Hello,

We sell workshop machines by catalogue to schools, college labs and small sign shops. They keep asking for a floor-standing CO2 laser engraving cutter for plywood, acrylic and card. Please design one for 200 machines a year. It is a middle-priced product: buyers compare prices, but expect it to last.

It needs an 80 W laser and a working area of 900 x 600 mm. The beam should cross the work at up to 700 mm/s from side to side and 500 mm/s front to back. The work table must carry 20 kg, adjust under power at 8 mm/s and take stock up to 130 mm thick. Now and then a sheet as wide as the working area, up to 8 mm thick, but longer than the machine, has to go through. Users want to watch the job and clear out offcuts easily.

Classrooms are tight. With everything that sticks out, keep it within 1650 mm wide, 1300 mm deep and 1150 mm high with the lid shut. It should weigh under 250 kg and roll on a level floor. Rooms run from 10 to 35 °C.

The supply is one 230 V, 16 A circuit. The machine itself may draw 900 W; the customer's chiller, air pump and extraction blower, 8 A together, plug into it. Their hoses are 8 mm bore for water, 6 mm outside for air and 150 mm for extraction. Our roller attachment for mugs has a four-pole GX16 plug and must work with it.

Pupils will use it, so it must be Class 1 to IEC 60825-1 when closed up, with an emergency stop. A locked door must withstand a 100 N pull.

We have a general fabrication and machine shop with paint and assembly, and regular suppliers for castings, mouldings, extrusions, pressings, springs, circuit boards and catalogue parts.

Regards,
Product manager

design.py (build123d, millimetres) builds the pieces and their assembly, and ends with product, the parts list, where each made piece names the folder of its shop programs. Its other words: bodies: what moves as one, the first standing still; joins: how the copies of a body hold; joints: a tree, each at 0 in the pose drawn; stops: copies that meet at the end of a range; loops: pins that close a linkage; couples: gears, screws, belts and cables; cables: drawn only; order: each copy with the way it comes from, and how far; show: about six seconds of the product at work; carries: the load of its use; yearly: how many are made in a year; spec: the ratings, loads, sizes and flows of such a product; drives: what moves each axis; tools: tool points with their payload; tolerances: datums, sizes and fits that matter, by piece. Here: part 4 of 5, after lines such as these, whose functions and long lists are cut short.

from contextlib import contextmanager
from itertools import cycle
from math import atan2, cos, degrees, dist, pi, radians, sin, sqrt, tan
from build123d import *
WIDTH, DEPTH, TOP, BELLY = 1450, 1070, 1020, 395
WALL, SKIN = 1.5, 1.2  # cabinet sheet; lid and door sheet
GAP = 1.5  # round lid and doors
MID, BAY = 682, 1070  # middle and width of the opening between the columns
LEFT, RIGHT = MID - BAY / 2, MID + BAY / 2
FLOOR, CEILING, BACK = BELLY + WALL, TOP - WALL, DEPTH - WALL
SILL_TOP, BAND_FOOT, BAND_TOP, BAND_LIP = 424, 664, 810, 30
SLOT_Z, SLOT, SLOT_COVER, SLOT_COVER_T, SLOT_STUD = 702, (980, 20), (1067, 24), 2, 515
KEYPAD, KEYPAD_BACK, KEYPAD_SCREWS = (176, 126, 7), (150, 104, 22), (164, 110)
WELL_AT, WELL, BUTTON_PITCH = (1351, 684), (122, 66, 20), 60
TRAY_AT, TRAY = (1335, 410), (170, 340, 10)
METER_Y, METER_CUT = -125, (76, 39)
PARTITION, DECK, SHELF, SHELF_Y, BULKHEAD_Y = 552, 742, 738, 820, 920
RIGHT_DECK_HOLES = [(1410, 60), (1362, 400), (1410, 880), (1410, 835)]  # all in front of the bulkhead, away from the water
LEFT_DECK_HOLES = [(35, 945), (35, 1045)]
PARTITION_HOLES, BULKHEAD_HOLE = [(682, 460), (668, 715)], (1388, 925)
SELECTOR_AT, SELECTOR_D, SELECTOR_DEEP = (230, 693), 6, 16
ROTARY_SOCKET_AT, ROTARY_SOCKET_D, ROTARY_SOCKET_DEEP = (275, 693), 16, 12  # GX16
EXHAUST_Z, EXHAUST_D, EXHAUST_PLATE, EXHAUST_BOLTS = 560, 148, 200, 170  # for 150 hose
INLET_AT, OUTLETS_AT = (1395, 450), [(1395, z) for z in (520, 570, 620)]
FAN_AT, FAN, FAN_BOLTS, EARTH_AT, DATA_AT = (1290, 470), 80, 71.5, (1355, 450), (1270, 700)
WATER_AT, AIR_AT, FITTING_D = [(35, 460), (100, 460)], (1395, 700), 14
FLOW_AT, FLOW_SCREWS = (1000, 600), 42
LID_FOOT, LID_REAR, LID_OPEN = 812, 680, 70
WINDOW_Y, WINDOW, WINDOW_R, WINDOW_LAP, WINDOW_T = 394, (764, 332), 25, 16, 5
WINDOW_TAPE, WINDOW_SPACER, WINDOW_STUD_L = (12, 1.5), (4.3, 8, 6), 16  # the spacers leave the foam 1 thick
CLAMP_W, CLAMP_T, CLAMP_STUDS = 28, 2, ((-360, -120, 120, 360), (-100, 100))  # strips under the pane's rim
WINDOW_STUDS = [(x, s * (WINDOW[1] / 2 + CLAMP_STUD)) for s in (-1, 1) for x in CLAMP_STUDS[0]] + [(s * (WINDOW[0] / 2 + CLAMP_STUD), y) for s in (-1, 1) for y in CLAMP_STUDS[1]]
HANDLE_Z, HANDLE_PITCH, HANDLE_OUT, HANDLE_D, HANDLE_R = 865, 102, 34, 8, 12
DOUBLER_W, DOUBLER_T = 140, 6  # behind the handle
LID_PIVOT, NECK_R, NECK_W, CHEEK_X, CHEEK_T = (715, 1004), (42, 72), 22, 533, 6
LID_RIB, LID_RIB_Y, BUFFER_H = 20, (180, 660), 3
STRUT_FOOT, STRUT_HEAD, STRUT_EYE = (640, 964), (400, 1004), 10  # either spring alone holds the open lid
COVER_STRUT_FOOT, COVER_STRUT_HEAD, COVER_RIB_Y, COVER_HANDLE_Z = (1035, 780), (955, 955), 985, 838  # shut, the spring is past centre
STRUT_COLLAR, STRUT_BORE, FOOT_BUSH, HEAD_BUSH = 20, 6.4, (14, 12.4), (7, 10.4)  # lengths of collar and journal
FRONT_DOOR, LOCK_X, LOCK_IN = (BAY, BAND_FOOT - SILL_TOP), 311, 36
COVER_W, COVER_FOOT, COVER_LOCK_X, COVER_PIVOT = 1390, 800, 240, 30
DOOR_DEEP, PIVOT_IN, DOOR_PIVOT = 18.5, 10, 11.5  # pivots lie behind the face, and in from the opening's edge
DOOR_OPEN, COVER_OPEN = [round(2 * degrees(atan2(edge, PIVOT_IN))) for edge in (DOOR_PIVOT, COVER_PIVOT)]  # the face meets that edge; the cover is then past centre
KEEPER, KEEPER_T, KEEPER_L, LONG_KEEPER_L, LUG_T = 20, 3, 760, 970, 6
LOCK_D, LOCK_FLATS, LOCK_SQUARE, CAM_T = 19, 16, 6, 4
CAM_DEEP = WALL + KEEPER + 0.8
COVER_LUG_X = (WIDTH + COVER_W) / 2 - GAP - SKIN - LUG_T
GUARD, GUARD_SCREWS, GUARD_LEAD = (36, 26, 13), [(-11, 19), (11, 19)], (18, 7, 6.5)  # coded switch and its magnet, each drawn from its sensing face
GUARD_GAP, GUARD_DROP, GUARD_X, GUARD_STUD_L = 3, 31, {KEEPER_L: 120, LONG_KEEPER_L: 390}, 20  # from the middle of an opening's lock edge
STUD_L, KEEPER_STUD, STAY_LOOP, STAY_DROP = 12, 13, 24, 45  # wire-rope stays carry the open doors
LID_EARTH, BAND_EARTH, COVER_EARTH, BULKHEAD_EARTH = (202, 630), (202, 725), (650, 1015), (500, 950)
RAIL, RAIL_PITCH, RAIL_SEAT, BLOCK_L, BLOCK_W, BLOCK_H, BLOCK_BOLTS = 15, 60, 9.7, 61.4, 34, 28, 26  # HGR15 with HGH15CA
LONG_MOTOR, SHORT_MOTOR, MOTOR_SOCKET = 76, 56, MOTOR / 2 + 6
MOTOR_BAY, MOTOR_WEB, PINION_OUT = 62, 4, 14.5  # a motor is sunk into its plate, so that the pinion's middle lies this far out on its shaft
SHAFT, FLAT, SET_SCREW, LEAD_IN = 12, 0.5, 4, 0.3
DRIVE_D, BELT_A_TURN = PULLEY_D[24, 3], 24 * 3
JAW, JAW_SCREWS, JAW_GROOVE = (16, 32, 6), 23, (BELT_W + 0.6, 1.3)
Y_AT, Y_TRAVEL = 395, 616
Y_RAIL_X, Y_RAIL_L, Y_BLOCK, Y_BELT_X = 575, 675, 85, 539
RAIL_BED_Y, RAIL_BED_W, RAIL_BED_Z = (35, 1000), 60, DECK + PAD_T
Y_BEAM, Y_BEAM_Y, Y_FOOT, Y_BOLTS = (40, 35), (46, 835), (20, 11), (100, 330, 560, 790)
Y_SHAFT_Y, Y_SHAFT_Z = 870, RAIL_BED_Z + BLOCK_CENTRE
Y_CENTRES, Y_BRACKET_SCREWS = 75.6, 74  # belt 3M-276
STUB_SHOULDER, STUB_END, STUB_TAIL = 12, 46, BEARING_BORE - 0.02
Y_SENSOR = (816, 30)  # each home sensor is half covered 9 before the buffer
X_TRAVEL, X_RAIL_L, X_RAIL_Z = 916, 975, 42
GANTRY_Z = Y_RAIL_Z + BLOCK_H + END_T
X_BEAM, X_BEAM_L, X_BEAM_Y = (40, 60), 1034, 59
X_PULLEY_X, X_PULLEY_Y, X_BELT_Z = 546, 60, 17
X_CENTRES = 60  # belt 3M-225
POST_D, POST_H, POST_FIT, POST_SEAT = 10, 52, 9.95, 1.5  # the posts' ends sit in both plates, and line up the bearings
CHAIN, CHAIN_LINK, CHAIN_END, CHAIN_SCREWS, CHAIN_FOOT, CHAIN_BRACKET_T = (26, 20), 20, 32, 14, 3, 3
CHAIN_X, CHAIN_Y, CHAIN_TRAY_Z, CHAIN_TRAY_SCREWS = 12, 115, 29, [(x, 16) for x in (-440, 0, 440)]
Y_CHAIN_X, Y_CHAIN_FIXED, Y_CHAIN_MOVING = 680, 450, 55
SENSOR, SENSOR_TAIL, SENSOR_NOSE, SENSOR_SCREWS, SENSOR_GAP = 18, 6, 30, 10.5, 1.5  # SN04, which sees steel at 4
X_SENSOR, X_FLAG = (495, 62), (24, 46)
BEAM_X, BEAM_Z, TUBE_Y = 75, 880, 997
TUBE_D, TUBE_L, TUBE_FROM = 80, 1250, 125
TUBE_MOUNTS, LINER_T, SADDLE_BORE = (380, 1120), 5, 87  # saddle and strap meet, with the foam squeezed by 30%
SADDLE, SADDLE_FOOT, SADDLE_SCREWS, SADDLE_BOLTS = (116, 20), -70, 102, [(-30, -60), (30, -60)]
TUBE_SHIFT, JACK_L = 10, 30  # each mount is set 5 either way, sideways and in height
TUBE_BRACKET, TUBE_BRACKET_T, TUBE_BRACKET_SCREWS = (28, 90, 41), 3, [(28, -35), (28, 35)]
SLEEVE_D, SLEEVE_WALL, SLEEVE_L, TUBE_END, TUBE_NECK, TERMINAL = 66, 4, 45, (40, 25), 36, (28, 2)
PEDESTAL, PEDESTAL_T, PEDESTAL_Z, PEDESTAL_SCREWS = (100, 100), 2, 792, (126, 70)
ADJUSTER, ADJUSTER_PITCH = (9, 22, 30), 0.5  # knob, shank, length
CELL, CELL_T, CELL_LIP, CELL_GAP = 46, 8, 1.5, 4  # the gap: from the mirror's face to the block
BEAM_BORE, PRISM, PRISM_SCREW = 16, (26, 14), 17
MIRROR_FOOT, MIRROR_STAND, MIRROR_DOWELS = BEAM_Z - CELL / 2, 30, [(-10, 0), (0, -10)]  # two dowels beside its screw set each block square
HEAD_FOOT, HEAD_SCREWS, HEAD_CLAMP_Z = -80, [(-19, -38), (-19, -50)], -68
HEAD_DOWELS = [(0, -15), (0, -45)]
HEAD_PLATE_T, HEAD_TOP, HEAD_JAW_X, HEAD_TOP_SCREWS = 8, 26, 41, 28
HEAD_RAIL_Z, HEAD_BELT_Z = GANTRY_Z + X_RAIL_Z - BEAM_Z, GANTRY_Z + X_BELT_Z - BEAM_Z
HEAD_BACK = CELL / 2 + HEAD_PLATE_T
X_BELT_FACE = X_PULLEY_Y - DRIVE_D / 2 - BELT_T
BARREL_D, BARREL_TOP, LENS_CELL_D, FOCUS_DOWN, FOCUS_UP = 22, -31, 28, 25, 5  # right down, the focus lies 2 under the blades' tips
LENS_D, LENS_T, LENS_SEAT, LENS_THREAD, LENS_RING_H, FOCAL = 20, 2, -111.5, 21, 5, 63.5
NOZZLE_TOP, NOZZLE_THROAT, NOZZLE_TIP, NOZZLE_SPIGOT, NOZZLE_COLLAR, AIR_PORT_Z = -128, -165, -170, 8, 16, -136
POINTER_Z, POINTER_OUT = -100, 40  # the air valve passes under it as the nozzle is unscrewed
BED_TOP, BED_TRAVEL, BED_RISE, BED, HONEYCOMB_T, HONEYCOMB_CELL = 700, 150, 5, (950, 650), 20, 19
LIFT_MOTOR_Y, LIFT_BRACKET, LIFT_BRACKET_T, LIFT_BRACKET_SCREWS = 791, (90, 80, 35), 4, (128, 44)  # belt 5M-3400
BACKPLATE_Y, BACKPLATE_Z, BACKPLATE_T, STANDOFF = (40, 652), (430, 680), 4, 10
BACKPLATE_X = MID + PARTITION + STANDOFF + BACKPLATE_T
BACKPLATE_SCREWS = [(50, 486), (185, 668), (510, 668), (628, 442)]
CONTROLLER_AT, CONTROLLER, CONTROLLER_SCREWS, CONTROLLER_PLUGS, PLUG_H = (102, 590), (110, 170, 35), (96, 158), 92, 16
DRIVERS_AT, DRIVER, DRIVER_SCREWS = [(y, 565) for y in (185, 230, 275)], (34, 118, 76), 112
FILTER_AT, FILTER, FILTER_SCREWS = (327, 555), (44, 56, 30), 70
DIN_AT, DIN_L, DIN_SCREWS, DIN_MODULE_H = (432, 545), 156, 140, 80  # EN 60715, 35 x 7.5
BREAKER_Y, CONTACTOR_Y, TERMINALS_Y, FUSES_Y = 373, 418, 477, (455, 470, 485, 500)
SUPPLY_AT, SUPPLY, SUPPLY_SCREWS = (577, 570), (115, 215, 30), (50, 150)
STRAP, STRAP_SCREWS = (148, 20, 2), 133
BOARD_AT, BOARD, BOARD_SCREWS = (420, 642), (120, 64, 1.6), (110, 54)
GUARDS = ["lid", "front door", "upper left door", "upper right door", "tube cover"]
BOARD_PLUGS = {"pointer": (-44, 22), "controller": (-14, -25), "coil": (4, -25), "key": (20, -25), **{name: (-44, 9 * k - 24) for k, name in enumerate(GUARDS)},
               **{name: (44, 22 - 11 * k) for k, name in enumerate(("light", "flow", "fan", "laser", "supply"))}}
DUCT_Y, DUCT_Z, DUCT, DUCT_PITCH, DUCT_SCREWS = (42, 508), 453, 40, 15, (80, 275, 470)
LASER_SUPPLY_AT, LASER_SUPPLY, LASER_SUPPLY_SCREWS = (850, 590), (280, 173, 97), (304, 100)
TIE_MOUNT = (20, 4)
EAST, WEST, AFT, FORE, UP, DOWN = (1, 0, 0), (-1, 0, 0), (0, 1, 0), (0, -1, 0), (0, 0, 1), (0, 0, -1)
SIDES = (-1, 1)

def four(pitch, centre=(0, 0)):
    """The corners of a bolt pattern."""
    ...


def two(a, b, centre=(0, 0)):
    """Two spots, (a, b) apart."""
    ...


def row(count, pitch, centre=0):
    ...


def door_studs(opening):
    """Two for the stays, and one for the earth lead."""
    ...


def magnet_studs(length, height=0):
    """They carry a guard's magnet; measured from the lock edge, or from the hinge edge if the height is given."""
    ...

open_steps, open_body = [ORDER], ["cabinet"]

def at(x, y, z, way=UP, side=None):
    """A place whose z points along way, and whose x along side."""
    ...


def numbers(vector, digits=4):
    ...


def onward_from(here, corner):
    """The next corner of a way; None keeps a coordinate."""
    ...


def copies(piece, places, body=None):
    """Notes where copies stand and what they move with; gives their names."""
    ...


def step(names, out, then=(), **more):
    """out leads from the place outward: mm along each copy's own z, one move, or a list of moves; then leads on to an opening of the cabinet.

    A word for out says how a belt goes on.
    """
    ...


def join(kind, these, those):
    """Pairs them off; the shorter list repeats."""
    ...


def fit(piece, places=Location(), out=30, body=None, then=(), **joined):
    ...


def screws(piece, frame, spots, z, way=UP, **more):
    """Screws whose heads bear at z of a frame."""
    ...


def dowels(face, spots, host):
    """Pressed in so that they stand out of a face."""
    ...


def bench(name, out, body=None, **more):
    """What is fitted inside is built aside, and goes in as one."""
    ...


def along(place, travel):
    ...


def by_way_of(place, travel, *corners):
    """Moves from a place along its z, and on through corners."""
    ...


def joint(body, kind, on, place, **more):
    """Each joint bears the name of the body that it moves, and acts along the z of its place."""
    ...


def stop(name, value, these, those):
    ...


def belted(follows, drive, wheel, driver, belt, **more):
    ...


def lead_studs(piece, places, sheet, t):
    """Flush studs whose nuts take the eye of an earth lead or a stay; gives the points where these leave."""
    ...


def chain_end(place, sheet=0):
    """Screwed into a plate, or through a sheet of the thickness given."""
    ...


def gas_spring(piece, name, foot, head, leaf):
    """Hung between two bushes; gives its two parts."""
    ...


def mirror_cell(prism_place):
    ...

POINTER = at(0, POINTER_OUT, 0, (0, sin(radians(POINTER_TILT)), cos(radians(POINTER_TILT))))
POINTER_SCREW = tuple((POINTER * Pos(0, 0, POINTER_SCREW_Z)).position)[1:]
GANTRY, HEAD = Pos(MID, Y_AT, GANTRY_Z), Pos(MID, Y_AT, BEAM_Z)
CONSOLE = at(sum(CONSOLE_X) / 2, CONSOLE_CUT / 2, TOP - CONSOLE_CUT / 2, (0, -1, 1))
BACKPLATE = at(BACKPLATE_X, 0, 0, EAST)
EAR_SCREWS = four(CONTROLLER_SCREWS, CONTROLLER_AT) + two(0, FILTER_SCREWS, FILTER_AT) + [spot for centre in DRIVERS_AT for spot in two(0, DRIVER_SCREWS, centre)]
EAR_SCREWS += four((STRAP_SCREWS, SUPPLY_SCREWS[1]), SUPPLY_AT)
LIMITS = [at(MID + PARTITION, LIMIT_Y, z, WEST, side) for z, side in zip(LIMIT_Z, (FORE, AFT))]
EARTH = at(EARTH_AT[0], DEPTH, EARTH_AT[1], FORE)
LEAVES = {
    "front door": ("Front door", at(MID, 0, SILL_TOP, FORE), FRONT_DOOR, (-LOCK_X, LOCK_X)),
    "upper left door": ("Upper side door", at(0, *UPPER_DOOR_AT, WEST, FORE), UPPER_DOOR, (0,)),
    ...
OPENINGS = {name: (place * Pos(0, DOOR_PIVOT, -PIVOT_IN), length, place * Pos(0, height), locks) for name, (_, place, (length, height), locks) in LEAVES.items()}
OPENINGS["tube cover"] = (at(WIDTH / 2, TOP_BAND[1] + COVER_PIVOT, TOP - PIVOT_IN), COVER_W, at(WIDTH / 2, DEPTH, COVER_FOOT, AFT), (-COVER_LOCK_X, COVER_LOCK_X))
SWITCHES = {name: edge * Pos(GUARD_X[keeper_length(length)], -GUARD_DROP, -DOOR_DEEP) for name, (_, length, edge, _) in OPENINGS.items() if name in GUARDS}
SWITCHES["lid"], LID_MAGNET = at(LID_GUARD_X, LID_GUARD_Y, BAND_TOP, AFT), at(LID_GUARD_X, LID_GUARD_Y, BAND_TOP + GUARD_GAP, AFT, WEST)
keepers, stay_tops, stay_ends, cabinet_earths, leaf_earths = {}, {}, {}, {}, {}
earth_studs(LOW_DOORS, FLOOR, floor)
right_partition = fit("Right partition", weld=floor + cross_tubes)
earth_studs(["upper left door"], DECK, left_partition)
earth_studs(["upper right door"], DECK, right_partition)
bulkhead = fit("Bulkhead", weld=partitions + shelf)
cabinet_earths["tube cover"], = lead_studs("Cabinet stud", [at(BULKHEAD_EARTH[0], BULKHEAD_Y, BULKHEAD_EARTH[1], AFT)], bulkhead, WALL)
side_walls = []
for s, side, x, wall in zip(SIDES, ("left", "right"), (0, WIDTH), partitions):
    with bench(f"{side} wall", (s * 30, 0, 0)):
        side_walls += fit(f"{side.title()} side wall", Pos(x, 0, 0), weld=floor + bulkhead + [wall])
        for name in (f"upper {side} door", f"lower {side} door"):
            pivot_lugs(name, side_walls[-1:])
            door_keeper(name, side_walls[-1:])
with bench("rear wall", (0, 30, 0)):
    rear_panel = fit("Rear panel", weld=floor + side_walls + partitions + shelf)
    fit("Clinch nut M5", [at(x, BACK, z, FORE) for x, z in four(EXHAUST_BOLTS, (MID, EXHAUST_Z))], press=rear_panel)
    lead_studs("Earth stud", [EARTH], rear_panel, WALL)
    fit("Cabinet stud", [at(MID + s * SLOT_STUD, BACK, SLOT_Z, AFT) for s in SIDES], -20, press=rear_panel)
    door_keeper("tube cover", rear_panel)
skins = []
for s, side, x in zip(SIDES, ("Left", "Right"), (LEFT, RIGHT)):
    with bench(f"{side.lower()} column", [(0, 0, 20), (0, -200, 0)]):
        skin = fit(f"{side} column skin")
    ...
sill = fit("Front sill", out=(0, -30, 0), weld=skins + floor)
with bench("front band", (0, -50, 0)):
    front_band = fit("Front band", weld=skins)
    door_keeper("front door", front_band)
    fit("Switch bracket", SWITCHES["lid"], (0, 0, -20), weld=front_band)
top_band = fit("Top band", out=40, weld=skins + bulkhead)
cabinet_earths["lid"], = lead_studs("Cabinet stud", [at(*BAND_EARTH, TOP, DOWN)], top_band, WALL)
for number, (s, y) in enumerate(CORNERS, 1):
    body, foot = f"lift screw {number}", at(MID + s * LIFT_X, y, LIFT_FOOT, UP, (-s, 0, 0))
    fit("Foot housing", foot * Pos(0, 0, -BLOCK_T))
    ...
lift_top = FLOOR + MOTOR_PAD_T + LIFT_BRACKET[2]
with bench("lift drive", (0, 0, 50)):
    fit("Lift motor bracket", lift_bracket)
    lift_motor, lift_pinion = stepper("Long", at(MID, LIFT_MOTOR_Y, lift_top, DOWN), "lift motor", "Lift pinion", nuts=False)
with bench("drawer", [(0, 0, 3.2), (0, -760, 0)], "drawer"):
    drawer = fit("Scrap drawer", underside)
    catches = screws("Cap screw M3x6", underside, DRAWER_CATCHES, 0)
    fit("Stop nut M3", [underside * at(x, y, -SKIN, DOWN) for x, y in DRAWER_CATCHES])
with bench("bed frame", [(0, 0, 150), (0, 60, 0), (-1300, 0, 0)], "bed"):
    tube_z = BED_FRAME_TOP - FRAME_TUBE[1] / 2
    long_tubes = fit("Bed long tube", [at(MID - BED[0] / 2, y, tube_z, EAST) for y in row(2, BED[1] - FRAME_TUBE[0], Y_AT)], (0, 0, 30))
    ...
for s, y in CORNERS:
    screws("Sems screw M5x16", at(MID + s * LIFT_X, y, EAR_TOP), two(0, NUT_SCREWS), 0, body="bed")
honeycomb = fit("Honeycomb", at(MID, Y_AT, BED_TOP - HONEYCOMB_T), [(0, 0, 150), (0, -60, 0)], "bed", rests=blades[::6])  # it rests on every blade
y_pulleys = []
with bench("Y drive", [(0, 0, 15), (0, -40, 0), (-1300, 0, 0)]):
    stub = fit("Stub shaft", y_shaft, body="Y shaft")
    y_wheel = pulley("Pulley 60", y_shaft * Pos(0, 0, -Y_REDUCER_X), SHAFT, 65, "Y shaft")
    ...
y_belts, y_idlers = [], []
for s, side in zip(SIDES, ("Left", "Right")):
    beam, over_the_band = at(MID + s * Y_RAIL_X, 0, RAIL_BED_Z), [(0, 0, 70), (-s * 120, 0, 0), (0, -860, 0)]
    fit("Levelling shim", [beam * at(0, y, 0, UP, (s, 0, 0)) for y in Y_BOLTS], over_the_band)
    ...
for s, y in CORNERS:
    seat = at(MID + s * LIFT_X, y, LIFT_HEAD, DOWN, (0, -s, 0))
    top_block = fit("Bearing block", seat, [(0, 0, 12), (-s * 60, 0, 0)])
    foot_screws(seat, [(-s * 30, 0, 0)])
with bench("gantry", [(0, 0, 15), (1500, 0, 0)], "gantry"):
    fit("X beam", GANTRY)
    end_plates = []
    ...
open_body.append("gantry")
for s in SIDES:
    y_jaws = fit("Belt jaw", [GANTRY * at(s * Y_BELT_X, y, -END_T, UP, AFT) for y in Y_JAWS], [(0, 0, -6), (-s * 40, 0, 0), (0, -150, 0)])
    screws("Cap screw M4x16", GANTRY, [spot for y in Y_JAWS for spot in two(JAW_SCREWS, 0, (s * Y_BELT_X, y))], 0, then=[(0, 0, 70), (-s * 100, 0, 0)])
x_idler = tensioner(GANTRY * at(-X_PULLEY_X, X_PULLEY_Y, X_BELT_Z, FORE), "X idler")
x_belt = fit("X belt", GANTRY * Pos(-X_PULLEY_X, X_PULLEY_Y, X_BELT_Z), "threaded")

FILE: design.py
open_body[-1] = "head"
head_front = HEAD * at(0, CELL / 2, 0, FORE)
with bench("head plate", (0, -30, 0)):
    dowels(head_front, HEAD_DOWELS, fit("Head plate", HEAD))
screws("Cap screw M4x8", head_front, four(BLOCK_BOLTS, (0, HEAD_RAIL_Z)), -4.5)
clamps = [HEAD * at(s * HEAD_JAW_X, X_BELT_FACE, HEAD_BELT_Z, FORE) for s in SIDES]
fit("Belt block", clamps, [(0, 0, -40), (0, -150, 0)])
x_jaws = fit("Belt jaw", clamps, [(0, 3, 0), (0, 0, -40), (0, -150, 0)])
screws("Cap screw M4x30", head_front, four((2 * HEAD_JAW_X, JAW_SCREWS), (0, HEAD_BELT_Z)), 0)
with bench("chain bracket", (0, 0, 30)):
    fit("Chain bracket", HEAD * Pos(0, 0, HEAD_TOP))
    chain_end(HEAD * at(CHAIN_X, CHAIN_Y, HEAD_TOP + CHAIN_BRACKET_T, UP, WEST), CHAIN_BRACKET_T)
screws("Cap screw M3x8", HEAD, two(HEAD_TOP_SCREWS, 0, (0, HEAD_BACK - HEAD_PLATE_T / 2)), HEAD_TOP + CHAIN_BRACKET_T)
with bench("head", (0, -60, 0)):
    head_body = fit("Head body", HEAD)
    mirror_cell(HEAD)
    with bench("lens barrel", (0, 0, -60), "focus"):
        barrel = fit("Lens barrel", HEAD)
        fit("Lens", HEAD * at(0, 0, LENS_SEAT, DOWN))
        fit("Lens ring", HEAD * at(0, 0, LENS_SEAT - LENS_T, DOWN))
        holder = HEAD * Pos(0, 0, POINTER_Z)
        fit("Pointer holder", holder, -40)
        fit("Red pointer", holder * POINTER)
        fit("Set screw", [holder * at(LENS_CELL_D / 2 + SET_SCREW, 0, 0, EAST), holder * at(4.5 + SET_SCREW, *POINTER_SCREW, EAST)])
        nozzle = fit("Nozzle", HEAD, -30)
        air_valve = HEAD * at(0, 1 - LENS_CELL_D / 2, AIR_PORT_Z, FORE, (1, 0, 2))
        fit("Air valve", air_valve)
    thumb = HEAD * at(0, 1 - BARREL_D / 2, HEAD_CLAMP_Z, FORE)
    thumb_screw = fit("Adjuster", thumb, body="focus screw")
screws("Cap screw M4x50", head_front, HEAD_SCREWS, CELL - 3.5)
open_body.pop()
joint("head", "slide", "gantry", GANTRY * at(0, X_BEAM_Y - RAIL / 2, X_RAIL_Z, EAST), range=[-X_TRAVEL / 2, X_TRAVEL / 2])  # from buffer to buffer
for s, y_buffer, x_buffer in zip(SIDES, y_buffers, x_buffers):
    stop("gantry", s * Y_TRAVEL / 2, y_block, [y_buffer])
    stop("head", s * X_TRAVEL / 2, x_block, [x_buffer])
joint("focus screw", "screw", "head", thumb, pitch=ADJUSTER_PITCH, range=[0, 27 * 360], comes_out=True)  # a quarter turn frees the barrel
joint("focus", "slide", "head", HEAD * Pos(0, 0, HEAD_CLAMP_Z), range=[-FOCUS_DOWN, FOCUS_UP], after={"focus screw": 90, "bed": -FOCUS_DOWN}, holds_by=thumb_screw + barrel)
stop("focus", FOCUS_UP, barrel, head_body)
belted("Y shaft", "gantry", y_pulleys[1], y_jaws, y_belts[1], ratio=360 / BELT_A_TURN)  # the left belt pulls alike
belted("Y motor", "Y shaft", y_pinion, y_wheel, y_reducer_belt)
for side, idler, wheel, belt in zip(("left", "right"), y_idlers, y_pulleys, y_belts):
    belted(f"{side} Y idler", "Y shaft", idler, wheel, belt)
belted("jackshaft", "head", x_pulley, x_jaws, x_belt, ratio=360 / BELT_A_TURN)
belted("X motor", "jackshaft", x_pinion, x_wheel, x_reducer_belt)
belted("X idler", "jackshaft", x_idler, x_pulley, x_belt)

# ---- 6. Tube, mirrors, water and air
tube_axis = at(TUBE_FROM, TUBE_Y, BEAM_Z, EAST, UP)
saddles = [at(x, TUBE_Y, BEAM_Z, EAST) for x in TUBE_MOUNTS]
for number, (x, saddle) in enumerate(zip(TUBE_MOUNTS, saddles), 1):
    pedestal = at(x, TUBE_Y, SHELF)
    with bench(f"tube mount {number}", (0, 0, 300)):
        sheet, top = fit("Tube pedestal", pedestal), at(x, TUBE_Y, PEDESTAL_Z)
        fit("Clinch nut M5", [top] + [top * at(a, b, -PEDESTAL_T, DOWN) for a, b in TUBE_BRACKET_SCREWS], 60, press=sheet)
        fit("Jack nut", top * at(0, 0, -PEDESTAL_T, DOWN), 80)
        fit("Tube jack", at(x, TUBE_Y, BEAM_Z + SADDLE_FOOT - JACK_L, DOWN), 80)
        fit("Tube bracket", top)
        screws("Button screw M5x8", top, TUBE_BRACKET_SCREWS, TUBE_BRACKET_T, then=[(0, 0, 40)])
        fit("Tube saddle", saddle, (0, 0, 30))
        screws("Sems screw M5x16", saddle, SADDLE_BOLTS, SADDLE[1] / 2 + TUBE_BRACKET_T)
    screws("Button screw M5x8", pedestal, four(PEDESTAL_SCREWS), PEDESTAL_T)
with bench("laser tube", (0, 0, 200)):
    glass, ends = copies("Laser tube", tube_axis), [tube_axis, tube_axis * at(0, 0, TUBE_L, DOWN)]
    tube_ends = copies("Tube end", ends) + copies("Resonator mirror", [end * Pos(0, 0, TUBE_END[1] - LENS_T) for end in ends])
    step(glass + tube_ends, (0, 0, 30))
    join("glue", tube_ends, glass)
    sleeve = fit("Anode sleeve", ends[1], -60)
    fit("Anode potting", ends[1], "poured", glue=sleeve + glass + tube_ends[1:2])
    liners = fit("Tube liner", [saddle * Pos(0, 0, -SADDLE[1] / 2) for saddle in saddles], "wound", glue=glass)
fit("Tube strap", saddles, (0, 0, 60), clamp=liners)
screws("Cap screw M5x45", at(0, TUBE_Y, BEAM_Z), [spot for x in TUBE_MOUNTS for spot in two(0, SADDLE_SCREWS, (x, 0))], 32)
for name, body, place in (("first mirror", "cabinet", at(BEAM_X, TUBE_Y, BEAM_Z, AFT, WEST)), ("second mirror", "gantry", at(BEAM_X, Y_AT, BEAM_Z, WEST, FORE))):
    with bench(name, (0, 0, 40), body):
        dowels(place * at(-PRISM_SCREW, -CELL / 2, -PRISM_SCREW, FORE, WEST), MIRROR_DOWELS, fit("Mirror block", place))
        mirror_cell(place)
    fit("Cap screw M6x55", place * at(-PRISM_SCREW, CELL / 2, -PRISM_SCREW, AFT), 58, body)
fittings = [at(x, DEPTH, z, AFT) for x, z in (*WATER_AT, AIR_AT)]
fit("Bulkhead fitting", fittings[:2])
fit("Air fitting", fittings[2])
fit("Fitting nut", [place * at(0, 0, -WALL, DOWN) for place in fittings])
flow_switch = at(MID - PARTITION - WALL, *FLOW_AT, WEST, FORE)
fit("Flow switch", flow_switch)
screws("Button screw M4x6", flow_switch, two(FLOW_SCREWS, 0), 2)

# ---- 7. Electrics
for switch in SWITCHES.values():
    fit("Guard switch", switch)
    screws("Cap screw M3x16", switch, GUARD_SCREWS, GUARD[2])
selector, rotary_socket = [at(MID + PARTITION, y, z, WEST) for y, z in (SELECTOR_AT, ROTARY_SOCKET_AT)]
fit("Rotary selector", selector, -60, then=[(0, 0, -60), (200, 0, 0)])
fit("Selector nut", selector)
fit("Rotary socket", rotary_socket)
fit("Socket nut", rotary_socket * at(0, 0, -WALL, DOWN), 60, then=[(0, 0, -60), (200, 0, 0)])
with bench("backplate", [(15, 0, 0), (0, 90, 0), (260, 0, 0)]):
    backplate = fit("Backplate", BACKPLATE)
    fit("Standoff M3", [BACKPLATE * Pos(y, z, -BACKPLATE_T) for y, z in four(BOARD_SCREWS, BOARD_AT)], -15, press=backplate)
    fit("Interlock board", BACKPLATE * Pos(*BOARD_AT, STANDOFF - BACKPLATE_T))
    screws("Cap screw M3x6", BACKPLATE, four(BOARD_SCREWS, BOARD_AT), STANDOFF - BACKPLATE_T + BOARD[2])
    step(copies("Controller", BACKPLATE * Pos(CONTROLLER_AT)) + copies("Controller plugs", [BACKPLATE * Pos(y, z, 2) for y, z in two(CONTROLLER_PLUGS, 0, CONTROLLER_AT)]), 40)
    for centre in DRIVERS_AT:
        step(copies("Driver", BACKPLATE * Pos(centre)) + copies("Driver plugs", BACKPLATE * Pos(*centre, DRIVER[2])), 40)
    fit("Mains filter", BACKPLATE * Pos(FILTER_AT))
    with bench("logic supply", (40, 0, 0)):
        fit("Logic supply", BACKPLATE * Pos(*SUPPLY_AT, STRAP[2]))
        fit("Supply strap", [BACKPLATE * Pos(spot) for spot in two(0, SUPPLY_SCREWS[1], SUPPLY_AT)], -20)
        screws("Button screw M4x6", BACKPLATE, four(SUPPLY_SCREWS, SUPPLY_AT), 0, DOWN)
    duct = fit("Wire duct", BACKPLATE * Pos(sum(DUCT_Y) / 2, DUCT_Z))
    screws("Button screw M4x6", BACKPLATE, EAR_SCREWS + [(y, DUCT_Z) for y in DUCT_SCREWS], 2)
    din_rail = fit("Equipment rail", BACKPLATE * Pos(DIN_AT))
    screws("Button screw M4x6", BACKPLATE, two(DIN_SCREWS, 0, DIN_AT), 1)
    for piece, y in (("Breaker", BREAKER_Y), ("Contactor", CONTACTOR_Y), ("Terminal row", TERMINALS_Y)):
        fit(piece, BACKPLATE * Pos(y, DIN_AT[1]), snap=din_rail)
    fit("Duct cover", BACKPLATE * Pos(sum(DUCT_Y) / 2, DUCT_Z, DUCT), snap=duct)
screws("Button screw M4x10", BACKPLATE, BACKPLATE_SCREWS, 0)
fan = at(FAN_AT[0], BACK, FAN_AT[1], FORE)
fit("Fan", fan, 220)
screws("Button screw M4x10", fan, four(FAN_BOLTS), -WALL, DOWN)
laser_supply = at(MID + PARTITION + WALL, *LASER_SUPPLY_AT, EAST)
fit("Laser supply", laser_supply, 240)
screws("Button screw M4x6", laser_supply, four(LASER_SUPPLY_SCREWS), 2)
fit("Mains inlet", at(INLET_AT[0], DEPTH, INLET_AT[1], AFT), snap=rear_panel)
fit("Mains outlet", [at(x, DEPTH, z, AFT) for x, z in OUTLETS_AT], snap=rear_panel)
fit("Data socket", at(DATA_AT[0], DEPTH, DATA_AT[1], AFT), snap=rear_panel)
keypad, overlays = copies("Keypad", CONSOLE), copies("Screen", CONSOLE * Pos(-22, 21, KEYPAD[2])) + copies("Keys", CONSOLE * Pos(0, 0, KEYPAD[2]))
step(keypad + overlays, 60)
join("glue", overlays, keypad)
screws("Cap screw M3x6", CONSOLE, four(KEYPAD_SCREWS), -WALL, DOWN, then=[(0, 0, -80), (0, 150, 0)])
buttons = [at(x, WALL + WELL[2] - SKIN, z, FORE) for x, z in two(BUTTON_PITCH, 0, WELL_AT)]
fit("Stop button", buttons[0], 70)
fit("Start switch", buttons[1], 70)
fit("Button nut", [place * at(0, 0, -SKIN, DOWN) for place in buttons], 110, then=[(0, 0, -40)])
meter = at(TRAY_AT[0], TRAY_AT[1] + METER_Y, CEILING - TRAY[2] + SKIN)
fit("Current meter", meter, 40, snap=meter_tray)
y_sensor = at(MID + Y_RAIL_X + Y_BEAM[0] / 2, Y_SENSOR[0], RAIL_BED_Z + Y_SENSOR[1], EAST)
fit("Home sensor", y_sensor)
screws("Cap screw M3x25", y_sensor, two(SENSOR_SCREWS, 0), SENSOR)
chain_end(at(MID + Y_CHAIN_X, Y_CHAIN_FIXED, DECK, UP, AFT), WALL)
light = at(MID, 740, CEILING, DOWN)
fit("Light strip", light, glue=top_band)
fit("Tie mount", [at(x, BULKHEAD_Y, z, FORE) for x, z in ((850, 950), (1150, 950), (250, 983), (700, 983), (1150, 983))], 15, glue=bulkhead)
fit("Tie mount", [at(x, BULKHEAD_Y + WALL, z, AFT) for x in (250, 700, 1200) for z in (762, 925)], 15, glue=bulkhead)
fit("Tie mount", [at(WALL + KEEPER, y, 983, EAST) for y in (600, 800)], 15, then=[(0, 0, -50), (-80, 0, 0)], glue=keepers["upper left door"])
fit("Tie mount", [at(x, BACK, 782, FORE) for x in (250, 700, 1200)], 25, glue=rear_panel)
fit("Tie mount", [at(MID + PARTITION, y, 712, WEST) for y in (90, 320, 550)], 60, glue=right_partition)
fit("Tie mount", [at(1400, y, CEILING - TRAY[2], DOWN) for y in (330, 550)], 60, glue=meter_tray)

# ---- 8. Lid, doors and covers
fit("Workpiece", at(MID, Y_AT, BED_TOP), (0, -620, 0), "bed", rests=honeycomb)
lid_hinge = at(MID, *LID_PIVOT, WEST)
fit("Lid buffer", [at(MID + s * 490, 12, BAND_TOP, DOWN) for s in SIDES], -20, glue=front_band)
with bench("lid", [(0, -60, 0), (0, 0, 100)], "lid", turn={"at": numbers(lid_hinge.position), "axis": WEST, "angle": LID_OPEN}):
    lid_skin = fit("Lid skin")
    window, handle = at(MID, WINDOW_Y, TOP - SKIN), at(MID, 0, HANDLE_Z, FORE)
    fit("Window stud", [window * at(x, y, SKIN, DOWN) for x, y in WINDOW_STUDS], -20, press=lid_skin)
    leaf_earths["lid"], = lead_studs("Stud M4", [at(*LID_EARTH, TOP, DOWN)], lid_skin, SKIN)
    rib_spots = [(SKIN + LID_RIB / 2, BAND_TOP + BUFFER_H + LID_RIB / 2)] + [(y, TOP - SKIN - LID_RIB / 2) for y in LID_RIB_Y]
    lid_ribs = fit("Lid rib", [at(MID - CHEEK_X + CHEEK_T, y, z, EAST) for y, z in rib_spots], (0, 20, -20), weld=lid_skin)
    cheeks = [fit("Lid cheek", Pos(MID + s * (CHEEK_X - CHEEK_T / 2) - CHEEK_T / 2, 0, 0), (s * 30, 0, 0), weld=lid_skin + lid_ribs)[0] for s in SIDES]
    fit("Handle doubler", handle * Pos(0, 0, -SKIN), -30, weld=lid_skin + lid_ribs[:1])
    fit("Switch bracket", LID_MAGNET, weld=lid_ribs[:1])
    fit("Lid bush", [at(MID + s * CHEEK_X, *LID_PIVOT, (-s, 0, 0)) for s in SIDES], -20, press=cheeks)
    fit("Window tape", window, -30, glue=lid_skin)
    fit("Window spacer", [window * at(x, y, 0, DOWN) for x, y in WINDOW_STUDS])
    pane = window * Pos(0, 0, -WINDOW_SPACER[2])
    fit("Window", pane, -30)
    fit("Long window clamp", [pane * at(0, s * WINDOW[1] / 2, 0, UP, (s, 0, 0)) for s in SIDES], -30)
    fit("Short window clamp", [pane * at(s * WINDOW[0] / 2, 0, 0, UP, (0, -s, 0)) for s in SIDES], -30)
    fit("Stop nut M4", [pane * at(x, y, -CLAMP_T, DOWN) for x, y in WINDOW_STUDS])
    fit("Guard magnet", LID_MAGNET)
    screws("Cap screw M3x16", LID_MAGNET, GUARD_SCREWS, GUARD[2])
    fit("Handle", handle)
    screws("Cap screw M4x12", handle, two(HANDLE_PITCH, 0), -SKIN - DOUBLER_T, DOWN)
fit("Lid pivot screw", [at(MID + s * BAY / 2, *LID_PIVOT, (-s, 0, 0)) for s in SIDES], 22, then=[(0, 0, -90)])
to_side_door = [(0, 0, -42), (0, -278, 0)]
for s, side in zip(SIDES, ("left", "right")):
    foot, head = at(MID + s * BAY / 2, *STRUT_FOOT, (-s, 0, 0)), at(MID + s * (CHEEK_X - CHEEK_T), *STRUT_HEAD, (-s, 0, 0))
    foot_bush = fit("Strut foot bush", foot, 90, then=to_side_door)
    fit("Strut head bush", head, 90, "lid", to_side_door)
    lid_spring = gas_spring("Gas spring", side, foot, head, "lid")
    step(lid_spring, 90, to_side_door)
    fit("Sems screw M6x35", foot * Pos(0, 0, sum(FOOT_BUSH)), 90, then=to_side_door)
    fit("Sems screw M6x25", head * Pos(0, 0, sum(HEAD_BUSH)), 90, "lid", to_side_door)
joint("lid", "hinge", "cabinet", lid_hinge, range=[0, LID_OPEN], holds_by=lid_spring)  # both gas springs hold it open; shut, it lies on its buffers
stop("lid", LID_OPEN, cheeks[1:], foot_bush)
cover_foot, cover_head = [at(COVER_LUG_X, y, z, WEST) for y, z in (COVER_STRUT_FOOT, COVER_STRUT_HEAD)]
with bench("cover spring", (0, 0, 300)):
    cover_spring = gas_spring("Cover spring", "cover", cover_foot, cover_head, "tube cover")
    step(cover_spring, 30)
    fit("Strut head bush", cover_foot, -30)
    fit("Strut head bush", cover_head, -30, "tube cover")
fit("Sems screw M6x25", cover_foot * Pos(0, 0, sum(HEAD_BUSH)))
# The way from behind each shut door to an opening that is still free, and the edge that the open door meets
UNDER_THE_BED = [(None, 45, None), (None, None, EXHAUST_Z), (MID, None, None)]
DOORS = {
    "lower left door": ([(50, None, None), (None, None, 520), (LEFT_DECK_HOLES[1][0] + 4, LEFT_DECK_HOLES[1][1], None)], side_walls[:1]),
    "lower right door": ([(1400, None, None), (*RIGHT_DECK_HOLES[2], 520), (None, None, 900), (None, 800, None)], side_walls[1:]),
    "tube cover": ([(None, None, 790), (None, 930, None), (None, None, BEAM_Z + 10), (BEAM_X, None, None), (None, 800, None)], top_band),
    "upper left door": ([(None, None, 940), (260, None, None), *UNDER_THE_BED], side_walls[:1]),
    "upper right door": ([(None, None, 940), (1400, None, None), (None, 200, None), (1140, None, None), *UNDER_THE_BED], side_walls[1:]),
    "front door": (UNDER_THE_BED, sill),
}

front_slot, rear_slot = at(MID, 0, SLOT_Z, FORE), at(MID, DEPTH, SLOT_Z, AFT)  # both covers need a spanner, as IEC 60825-1 asks
with bench("slot cover", (0, -30, 0)):
    strip = fit("Slot cover", front_slot)
    fit("Stud M4", [front_slot * at(s * SLOT_STUD, 0, SLOT_COVER_T, DOWN) for s in SIDES], -20, press=strip)
for s in SIDES:
    fit("Keps nut", front_slot * at(s * SLOT_STUD, 0, -WALL, DOWN), 25, then=[(0, 0, -140), (-s * 200, 0, 0)])
fit("Rear slot cover", rear_slot)
fit("Keps nut", [rear_slot * Pos(s * SLOT_STUD, 0, SLOT_COVER_T) for s in SIDES])
for name, (way_in, rest) in DOORS.items():
    hinge, length, edge, locks = OPENINGS[name]
    keyholes = {f"{name} lock {k}": edge * Pos(x, -LOCK_IN) for k, x in enumerate(locks, 1)}
    with bench(name, along(edge, 40), name):
        if name == "tube cover":
            leaf, wide_open = fit("Tube cover"), COVER_OPEN
            leaf_earths[name], = lead_studs("Stud M4", [at(*COVER_EARTH, TOP, DOWN)], leaf, SKIN)
            rib = fit("Cover rib", at(COVER_LUG_X, COVER_RIB_Y, TOP - SKIN - LID_RIB / 2, WEST, FORE), (0, 0, -30), weld=leaf)
            lug = fit("Cover lug", Pos(COVER_LUG_X, 0, 0), (20, 0, 0), weld=leaf + rib)
            for s, neighbour in zip(SIDES, (rib, lug)):
                fit("Tube cover cheek", Pos((WIDTH - SKIN + s * (COVER_W - 2 * GAP - SKIN)) / 2, 0, 0), (s * 20, 0, 0), weld=leaf + neighbour)
            handle = at(WIDTH / 2, DEPTH, COVER_HANDLE_Z, AFT, WEST)
            fit("Handle doubler", handle * Pos(0, 0, -SKIN), -30, weld=leaf)
            fit("Handle", handle)
            screws("Cap screw M4x12", handle, two(HANDLE_PITCH, 0), -SKIN - DOUBLER_T, DOWN)
        else:
            piece, place, opening, _ = LEAVES[name]
            leaf, wide_open = fit(piece, place), DOOR_OPEN
            *stay_ends[name], leaf_earths[name] = lead_studs("Stud M4", [place * at(x, y, 0, DOWN) for x, y in door_studs(opening)], leaf, SKIN)
        if name in GUARDS:
            studs = [edge * at(x, y, 0, DOWN) for x, y in magnet_studs(length)]
            fit("Magnet stud", studs, -25, press=leaf)
            fit("Guard magnet", SWITCHES[name] * at(0, -GUARD_GAP, DOOR_DEEP - SKIN, DOWN))
            fit("Stop nut M3", [stud * Pos(0, 0, SKIN + GUARD[2]) for stud in studs])
        for body, keyhole in keyholes.items():
            lock = "Mains lock" if name == "lower right door" else "Lock"  # mains and high voltage lie behind that door
            step(copies(f"{lock} body", keyhole) + copies(f"{lock} plug", keyhole, body), 30)
            fit("Lock nut", keyhole * at(0, 0, -SKIN, DOWN))
    pivot_way, screw_way, holder_pair = way_in, way_in, "hand"
    if name == "tube cover":
        screw_way = [way_in[0], (None, 928, None), *way_in[2:]]  # its tip clears the tube straps
        pivot_way, holder_pair, screw = [(None, None, 985), *way_in[1:]], cover_spring, cover_head * Pos(0, 0, sum(HEAD_BUSH))
        fit("Sems screw M6x25", screw, by_way_of(screw, 30, *way_in[1:3], (BEAM_X - 8, None, BEAM_Z), way_in[-1]), name)
    for s in SIDES:
        pivot = hinge * at(s * length / 2, 0, 0, (-s, 0, 0))
        fit("Door pivot screw", pivot, by_way_of(pivot, 17, *pivot_way))
    for body, keyhole in keyholes.items():
        cam, screw = keyhole * Pos(0, 0, -CAM_DEEP), keyhole * at(0, 0, -CAM_DEEP - CAM_T, DOWN)
        fit("Lock cam", cam, by_way_of(cam, -5, *way_in), body)
        fit("Button screw M4x10", screw, by_way_of(screw, 10.5, *screw_way), body)
        joint(body, "hinge", name, keyhole, range=[0, 90])
    joint(name, "hinge", "cabinet", hinge * at(0, 0, 0, EAST), range=[0, wide_open], after=dict.fromkeys(keyholes, 90), holds_by=holder_pair)
    stop(name, 0, leaf, keepers[name])
    stop(name, wide_open, leaf, rest)  # a door's stays come taut here, and take the load off this edge
exhaust = at(MID, DEPTH, EXHAUST_Z, AFT)
fit("Exhaust grille", exhaust)
with bench("exhaust port", (0, 30, 0)):
    flange = fit("Exhaust flange", exhaust * Pos(0, 0, WALL))
    fit("Exhaust spigot", exhaust * Pos(0, 0, 2 * WALL), weld=flange)
screws("Button screw M5x8", exhaust, four(EXHAUST_BOLTS), 2 * WALL)
rotary = at(RIGHT + 1, 420, TOP)
rotary_frame, rotary_plug = copies("Rotary frame", rotary), rotary * at(115, 150, 15, AFT)
step(rotary_frame + copies("Rotary roller", [rotary * at(x, 68, 44, AFT) for x in (22, 68)]) + copies("Rotary plug", rotary_plug), (0, 0, 40))
join("rests", rotary_frame, skins[1:])


# ======== Cables and hoses
#
# Supply rails
#   230 V, 16 A   inlet > breaker with 30 mA trip > filter > contactor > terminal row, in 1.5 mm2; the machine takes 6 A, and the outlets 8 A
#                 terminal row > logic supply (fuse T5A), laser supply (T5A), outlets for chiller, blower and air pump (T10A)
#   24 V, 14.6 A  logic supply > three drivers (3 A each, in 1.5 mm2); through a fuse T3.15A > controller (1 A) and interlock board (fused 1 A)
#   5 V, 0.1 A    regulator on the interlock board > red pointer
#   18 kV, 28 mA  laser supply > potted anode; the cathode returns through the current meter
# What drives or reads each part
#   X motor       driver 1, four cores of 0.75 mm2, through the Y chain
#   Y motor       driver 2, four cores of 0.75 mm2, through the selector and along the bulkhead
#   rotary motor  driver 2 in the Y motor's stead, through the selector and the socket in the work chamber
#   lift motor    driver 3, four cores of 0.75 mm2, over the floor; the screws lock themselves, so there is no brake
#   X and Y home sensors, the bed's two limit sensors, keypad   controller; the steppers run without encoders
#   guard switches   lid, front door, upper side doors and tube cover each lie in two channels (fused 250 mA), the flow switch in the first; each channel
#                    holds a relay of the interlock board, and the two relays' contacts in series release laser supply and controller
#   stop button and key switch  in series with the contactor's coil: they cut both supplies, and so drives and beam;
#                    the contactor holds itself, so after a stop or a mains failure only the key's sprung start position brings it in again;
#                    the start wire runs through linked break contacts of both relays, which are at rest until the contactor brings in the 24 V
#   fan, light strip            24 V outputs of the interlock board

CABLES = []
BLACK_RUBBER, GREY, RED, EARTH_GREEN, CLEAR_HOSE = "black rubber", "grey rubber", "red rubber", "#8cb41e rubber", "#dfe8ea rubber"


def lead(d, finish, *way, bend=None):
    """A cable through corners, which are rounded to three diameters. A body's name holds for the corners after it."""
    body, corners = "cabinet", []
    for entry in way:
        if isinstance(entry, str):
            body = entry
        else:
            corners.append((body, onward_from(corners[-1][1] if corners else entry, entry)))
    ways = [(b - a).normalized() for (_, a), (_, b) in zip(corners, corners[1:])]
    stations = [(*corners[0], ways[0])]
    for (body, corner), into, onward in zip(corners[1:], ways, ways[1:]):
        cut = (bend or 3 * d) * tan(radians(into.get_angle(onward)) / 2)
        stations += [(body, corner - into * cut, into), (body, corner + onward * cut, onward)]
    stations.append((*corners[-1], ways[-1]))
    return {"d": d, "finish": finish, "through": [[body, numbers(spot, 2), numbers(way)] for k, (body, spot, way) in enumerate(stations) if k == 0 or (spot - stations[k - 1][1]).length > 0.5]}


def wire(*words, **more):
    CABLES.append(lead(*words, **more))


def spliced(*runs):
    """One cable of several runs; between each and the next it bends freely, as in a drag chain's loop."""
    CABLES.append({**runs[0], "through": [station for run in runs for station in run["through"]]})


def bay(y, z, out):
    """A point in front of the backplate."""
    return (BACKPLATE_X + out, y, z)


def plug(y, z, out, arch):
    return [bay(y, z, out), bay(y, z, arch)]


def controller(s, z, arch):
    return plug(CONTROLLER_AT[0] + s * CONTROLLER_PLUGS / 2, z, 2 + PLUG_H, arch)


def driver(number, z, arch):
    return plug(DRIVERS_AT[number - 1][0], z, DRIVER[2] + PLUG_H, arch)


def board(name, arch):
    return plug(*(a + b for a, b in zip(BOARD_AT, BOARD_PLUGS[name])), STANDOFF - BACKPLATE_T + BOARD[2] + 1, arch)


def ducted(start, end, z, out):
    """Down through a slot of the wiring duct, and along a lane of it."""
    return [bay(start, DUCT_Z + 34, out), bay(start, z, out), bay(end, z, out)]


def laser_terminal(z):
    y = LASER_SUPPLY_AT[0] - LASER_SUPPLY[0] / 2 - 6
    return [(1312, y - 24, z), (1312, y, z)]


def deck(hole, dx, dy, z=None):
    """A place in one of the decks' grommets."""
    return (hole[0] + dx, hole[1] + dy, z)


def y_chain(lane):
    """The runs that lead into the Y chain's loop, and out of it on the gantry."""
    x, loop = MID + Y_CHAIN_X + lane, Y_CHAIN_FIXED + CHAIN_END + Y_TRAVEL / 4
    return [(x, CHAIN_HOLE[1] - 3, DECK + CHAIN[1] / 2), (x, loop, None)], ["gantry", (x, loop, GANTRY_Z + CHAIN[1] / 2)]


def x_chain(lane):
    """The runs that lead into the X chain's loop, and out of it on the head."""
    y, loop = Y_AT + CHAIN_Y + lane, MID + CHAIN_X - CHAIN_END - X_TRAVEL / 4
    return [(MID + X_RAIL_L / 2, y, GANTRY_Z + CHAIN_TRAY_Z + CHAIN[1] / 2), (loop, y, None)], ["head", (loop, y, BEAM_Z + HEAD_TOP + CHAIN_BRACKET_T + CHAIN[1] / 2)]


def from_guard(name):
    x, y, z = GUARD_LEAD
    return [spot_of(SWITCHES[name], x, y, z), spot_of(SWITCHES[name], x + 14, y, z)]


def to_guard_plug(name, y):
    """Across the bay to the backplate, down, and sideways to the plug."""
    socket, arch = board(name, 38)
    return [(None, y, None), (arch[0], None, None), (None, None, arch[2]), arch, socket]


def spot_of(place, x=0, y=0, z=0):
    return tuple((place * Pos(x, y, z)).position)


_ = None  # a coordinate that stays as it is
CONSOLE_HOLE, CHAIN_HOLE, REAR_HOLE, GUARD_HOLE = RIGHT_DECK_HOLES
DRAIN_HOLE, FEED_HOLE = LEFT_DECK_HOLES
MOTOR_HOLE, SWITCH_HOLE = PARTITION_HOLES
DIN_FOOT, DIN_TOP = row(2, DIN_MODULE_H, DIN_AT[1])
FILTER_FOOT, FILTER_TOP = row(2, FILTER[1], FILTER_AT[1])
SUPPLY_FOOT, SOCKET_Y, BARB_Y, BUTTON_Y = SUPPLY_AT[1] - SUPPLY[1] / 2, DEPTH - 26, DEPTH - 28, spot_of(buttons[0], z=-45)[1]
BEHIND_BULKHEAD, UNDER_TRAY = BULKHEAD_Y + WALL + TIE_MOUNT[1], CEILING - TRAY[2] - TIE_MOUNT[1]
CATHODE, ANODE = [spot_of(end, TERMINAL[0], 0, TERMINAL[1]) for end in ends]
CONTROL_FUSE, LASER_FUSE, OUTLET_FUSE, SUPPLY_FUSE = FUSES_Y

# ---- Mains and earth
wire(6, GREY, (INLET_AT[0], SOCKET_Y, INLET_AT[1]), (_, 1015, _), bay(1015, 439, 12), (_, 365, _), (_, _, DIN_FOOT))  # inlet > breaker
wire(6, GREY, bay(382, DIN_TOP, 20), (_, _, 604), (_, 342, _), (_, _, FILTER_TOP))  # breaker > filter
wire(6, GREY, bay(335, FILTER_FOOT, 20), *ducted(335, 410, 453, 20), (_, _, DIN_FOOT))  # filter > contactor
wire(6, GREY, bay(425, DIN_TOP, 20), (_, _, 604), (_, OUTLET_FUSE, _), (_, _, DIN_TOP))  # contactor > the three mains fuses, which are bridged
wire(6, GREY, bay(SUPPLY_FUSE, DIN_FOOT, 20), *ducted(SUPPLY_FUSE, 615, 439, 20), (_, _, SUPPLY_FOOT))  # > logic supply
wire(6, GREY, bay(LASER_FUSE, DIN_FOOT, 28), *ducted(LASER_FUSE, 650, 446, 28), (1312, _, _), (_, _, 530), laser_terminal(530)[1])  # > laser supply
wire(6, GREY, bay(OUTLET_FUSE, DIN_FOOT, 28), *ducted(OUTLET_FUSE, 1005, 453, 28), (OUTLETS_AT[0][0], _, _), (_, _, OUTLETS_AT[0][1] - 6), (_, SOCKET_Y, _))  # > outlets
for (x, low), (x, high) in zip(OUTLETS_AT, OUTLETS_AT[1:]):
    wire(6, GREY, (x, SOCKET_Y, low + 6), (_, SOCKET_Y - 24, _), (_, _, high - 6), (_, SOCKET_Y, _))
wire(3, EARTH_GREEN, (INLET_AT[0] - 10, SOCKET_Y, EARTH_AT[1]), (_, 1030, _), (EARTH_AT[0], _, _), spot_of(EARTH, z=STUD_L))
wire(3, EARTH_GREEN, spot_of(EARTH, 0, -2, 7), (_, _, 425), (_, 1000, _), bay(1000, 425, 28), (_, 700, 439), (_, 455, _), (_, _, DIN_FOOT))

# ---- An earth lead across each hinge, and two wire-rope stays on each door; their eyes aren't drawn
for name, fixed in cabinet_earths.items():
    moving = leaf_earths[name]
    if name == "tube cover":
        spliced(lead(3, EARTH_GREEN, fixed, (moving.X, _, _), (_, 945, _)), lead(3, EARTH_GREEN, name, moving - (0, 0, 35), moving))
    else:
        loop = moving.Z + (-30 if name == "lid" else 30)
        spliced(lead(3, EARTH_GREEN, fixed, (_, _, loop)), lead(3, EARTH_GREEN, name, (moving.X, moving.Y, loop), moving))
for name in LEAVES:
    for fixed, moving in zip(stay_tops[name], stay_ends[name]):
        hinge = OPENINGS[name][0]
        taut = (fixed - hinge.position - (moving - hinge.position).rotate(hinge.x_axis, DOOR_OPEN)).length
        loop = (fixed.Z + moving.Z + pi * STAY_LOOP / 2 - taut) / 2
        spliced(lead(2, "stainless steel", fixed, (_, _, loop)), lead(2, "stainless steel", name, (moving.X, moving.Y, loop), moving))

# ---- The contactor's coil: from the breaker through stop button, key switch and its start contact, and back by the neutral
STOP_X, KEY_X = row(2, BUTTON_PITCH, WELL_AT[0])
wire(2.5, RED, bay(364, DIN_TOP, 44), (_, _, 600), (STOP_X - 5, _, _), (_, _, WELL_AT[1]), (_, BUTTON_Y, _))
wire(2.5, RED, (STOP_X + 5, BUTTON_Y, WELL_AT[1]), (_, BUTTON_Y + 15, _), (KEY_X - 5, _, _), (_, BUTTON_Y, _))
wire(2.5, RED, (KEY_X + 5, BUTTON_Y, WELL_AT[1]), (_, 100, _), (STOP_X, _, _), (_, 355, _), (_, _, 617), (_, 440, _), board("key", 50)[0])  # start contact > relays' break contacts
wire(2.5, RED, *board("coil", 50), (_, 405, 600), (_, _, DIN_TOP))  # > coil
wire(2.5, RED, (KEY_X + 5, BUTTON_Y, WELL_AT[1] - 5), (_, 105, _), (STOP_X + 5, _, _), (_, 355, _), (_, _, 610), (_, 435, _), bay(435, 610, 56), (_, _, DIN_TOP))  # > holding contact
wire(2.5, RED, *plug(435, DIN_FOOT + 6, 59, 92), (_, 401, DIN_TOP - 6), bay(401, DIN_TOP - 6, 59))  # holding contact > coil, past the start contact
wire(2.5, "blue rubber", bay(432, DIN_TOP, 36), (_, _, 597), (_, 382, _), (_, _, DIN_TOP))

# ---- 24 V, step and direction
for number in (1, 2, 3):
    wire(4, RED, *driver(number, 540, 106), (_, _, 515), *ducted(DRIVERS_AT[number - 1][0], 530 + 10 * number, 446, 9 + 4.5 * number), (_, _, SUPPLY_FOOT))
    wire(4, GREY, *controller(1, 575 + 5 * number, 102 + 5 * number), *driver(number, 575 + 5 * number, 102 + 5 * number)[::-1])
wire(4, RED, bay(CONTROL_FUSE, DIN_FOOT, 9), *ducted(CONTROL_FUSE, 530, 446, 9), (_, _, SUPPLY_FOOT))
wire(4, RED, *controller(-1, 530, 34), (_, _, 510), *ducted(65, 440, 446, 9), (_, _, DUCT_Z + 34), bay(CONTROL_FUSE, 500, 70), *plug(CONTROL_FUSE, DIN_TOP - 6, 36, 70)[::-1])
wire(4, RED, bay(CONTROL_FUSE, DIN_TOP, 30), (_, _, 595), *board("supply", 30)[::-1])

# ---- Motors
to_y_motor, common, to_socket = [spot_of(selector, x, 0, -SELECTOR_DEEP) for x in row(3, 7)]
wire(6, BLACK_RUBBER, *driver(2, 560, 140), (_, _, SELECTOR_AT[1]), common)
wire(6, BLACK_RUBBER, to_socket, (1280, _, _), (_, ROTARY_SOCKET_AT[0], _), spot_of(rotary_socket, z=-ROTARY_SOCKET_DEEP))
wire(6, BLACK_RUBBER, to_y_motor, (REAR_HOLE[0] - 6, _, _), deck(REAR_HOLE, -6, 0), (_, _, 950), (1300, BULKHEAD_Y - TIE_MOUNT[1] - 3, _),
     (MID + STUB_SHOULDER + MOTOR_WEB + LONG_MOTOR - 8, _, _), (_, Y_SHAFT_Y, _), (_, _, Y_SHAFT_Z + Y_CENTRES + MOTOR_SOCKET))
wire(6, BLACK_RUBBER, *driver(3, 560, 116), (_, _, 505), *ducted(DRIVERS_AT[2][0], MOTOR_HOLE[0] + 4, 453, 12), (1210, _, _), (_, LIFT_MOTOR_Y, _), (MID + 80, _, _),
     (_, _, lift_top + LONG_MOTOR - 8), (MID + MOTOR_SOCKET, _, _))

# ---- Through the drag chains: X motor, X home sensor, air, red pointer
into, out = y_chain(-7.3)
spliced(lead(6, BLACK_RUBBER, *driver(1, 560, 130), (_, _, 700), (*into[0][:2], _), *into),
        lead(6, BLACK_RUBBER, *out, (_, 415, _), (_, _, GANTRY_Z + POST_H + MOTOR_WEB + SHORT_MOTOR - 8), (_, Y_AT + X_PULLEY_Y, _), (MID + X_PULLEY_X + X_CENTRES + MOTOR_SOCKET, _, _)))
into, out = y_chain(4)
spliced(lead(4, GREY, *controller(1, 650, 45), (_, _, 710), (into[0][0], _, _), (*into[0][:2], _), *into),
        lead(4, GREY, *out, (_, 415, _), (_, _, spot_of(x_sensor, z=SENSOR / 2)[2]), (_, 520, _), (MID + X_SENSOR[0], _, _), spot_of(x_sensor, 0, -SENSOR_TAIL, SENSOR / 2)))
(into, out), (across, on_head) = y_chain(-1.2), x_chain(-3)
spliced(lead(6, "blue rubber", (AIR_AT[0], BARB_Y, AIR_AT[1]), (_, 1020, _), (into[0][0], 960, _), (*into[0][:2], _), *into),
        lead(6, "blue rubber", *out, (_, 415, _), (_, _, 870), (_, across[0][1], _), *across),
        lead(6, "blue rubber", *on_head, (spot_of(air_valve, 108)[0], _, _), (_, spot_of(air_valve, z=23)[1], _), spot_of(air_valve, 108, 0, 23), "focus", spot_of(air_valve, 18, 0, 23)))
(into, out), (across, on_head) = y_chain(8.3), x_chain(4)
spliced(lead(4, BLACK_RUBBER, *board("pointer", 110), (*into[0][:2], 690), *into),
        lead(4, BLACK_RUBBER, *out, (_, 415, _), (_, _, 870), (_, across[0][1], _), *across),
        lead(4, BLACK_RUBBER, *on_head, (MID + 56, _, _), (_, 405, _), (_, _, 793), (_, 435, _), "focus", spot_of(holder * POINTER, z=28), spot_of(holder * POINTER, z=12)))
(start, loop), out = y_chain(0)
spliced(lead(CHAIN[1] - 1, "black plastic", (start[0], Y_CHAIN_FIXED + CHAIN_END, start[2]), loop), lead(CHAIN[1] - 1, "black plastic", *out, (_, Y_CHAIN_FIXED + CHAIN_END, _)))
(start, loop), out = x_chain(0)
spliced(lead(CHAIN[1] - 1, "black plastic", "gantry", (MID + CHAIN_X - CHAIN_END, *start[1:]), loop), lead(CHAIN[1] - 1, "black plastic", *out, (MID + CHAIN_X - CHAIN_END, _, _)))

# ---- Controller: keypad, Y home sensor, bed limits, laser power, data, interlock
wire(5, GREY, spot_of(CONSOLE, 50, 0, -KEYPAD_BACK[2]), spot_of(CONSOLE, 50, 0, -47), deck(CONSOLE_HOLE, 3, 4, 790), (_, _, 720), bay(56, 720, 45), *controller(-1, 645, 45)[::-1])
wire(4, GREY, spot_of(y_sensor, 0, -SENSOR_TAIL, SENSOR / 2), (1298, _, 765), (1325, _, _), (_, REAR_HOLE[1] - 6, _), deck(REAR_HOLE, 1, -6), (_, _, 722), (_, 148, _),
     bay(148, 722, 55), *controller(1, 640, 55)[::-1])  # it keeps inboard of the drag chain's loop, and crosses behind it
low, high = [spot_of(limit, 0, -SENSOR_TAIL, SENSOR / 2) for limit in LIMITS]
wire(4, GREY, low, (_, _, 428), (_, MOTOR_HOLE[0] - 4, _), (_, _, MOTOR_HOLE[1] - 1), (BACKPLATE_X + 20, _, _), (_, 155, _), (_, _, DUCT_Z + 34), bay(148, 510, 48), *controller(1, 540, 48)[::-1])
wire(4, GREY, high, (_, _, 685), (1220, SWITCH_HOLE[0] + 4, 699), (_, _, SWITCH_HOLE[1] + 4), (BACKPLATE_X + 50, _, _), (_, 600, _), (_, 560, 706), (_, 148, _), *controller(1, 645, 50)[::-1])
wire(4, GREY, *controller(1, 530, 40), (_, _, 510), *ducted(140, 640, 459, 31), (1320, _, _), (_, _, 585), laser_terminal(585)[1])
wire(5, GREY, (DATA_AT[0], SOCKET_Y, DATA_AT[1]), (_, 100, _), bay(56, _, 35), *controller(-1, 653, 35)[::-1])
wire(4, GREY, *board("controller", 46), (_, 340, 631), (_, 148, _), bay(148, _, 2 + PLUG_H))

# ---- Interlock board: switches, laser release, fan, light
wire(4, BLACK_RUBBER, *from_guard("lid"), (_, _, 770), (CONSOLE_HOLE[0] - 4, _, _), deck(CONSOLE_HOLE, -4, -4), (_, _, 728), *to_guard_plug("lid", 348))
wire(4, BLACK_RUBBER, *from_guard("front door"), (_, 44, _), (MID + PARTITION - TIE_MOUNT[1] - 2, _, _), (_, _, SWITCH_HOLE[1] - 4), (_, SWITCH_HOLE[0] - 2, _), (1315, _, _),
     *to_guard_plug("front door", 432))
wire(4, BLACK_RUBBER, *from_guard("upper left door"), (40, _, _), (_, 520, _), (WALL + KEEPER + TIE_MOUNT[1] + 2, 570, 983), (_, BULKHEAD_Y - TIE_MOUNT[1] - 2, _), (1360, _, _),
     deck(GUARD_HOLE, -6, 4), (_, _, 722), *to_guard_plug("upper left door", 424))
wire(4, BLACK_RUBBER, *from_guard("upper right door"), (1410, _, _), (1422, 800, _), deck(GUARD_HOLE, 8, 4), (_, _, 716), *to_guard_plug("upper right door", 416))
wire(4, BLACK_RUBBER, *from_guard("tube cover"), (_, 1030, _), (_, 960, 767), (920, BEHIND_BULKHEAD + 2, _), (BULKHEAD_HOLE[0] - 5, _, _), (_, _, BULKHEAD_HOLE[1] - 4), (_, 800, _),
     deck(GUARD_HOLE, 6, -4), (_, _, 728), *to_guard_plug("tube cover", 408))
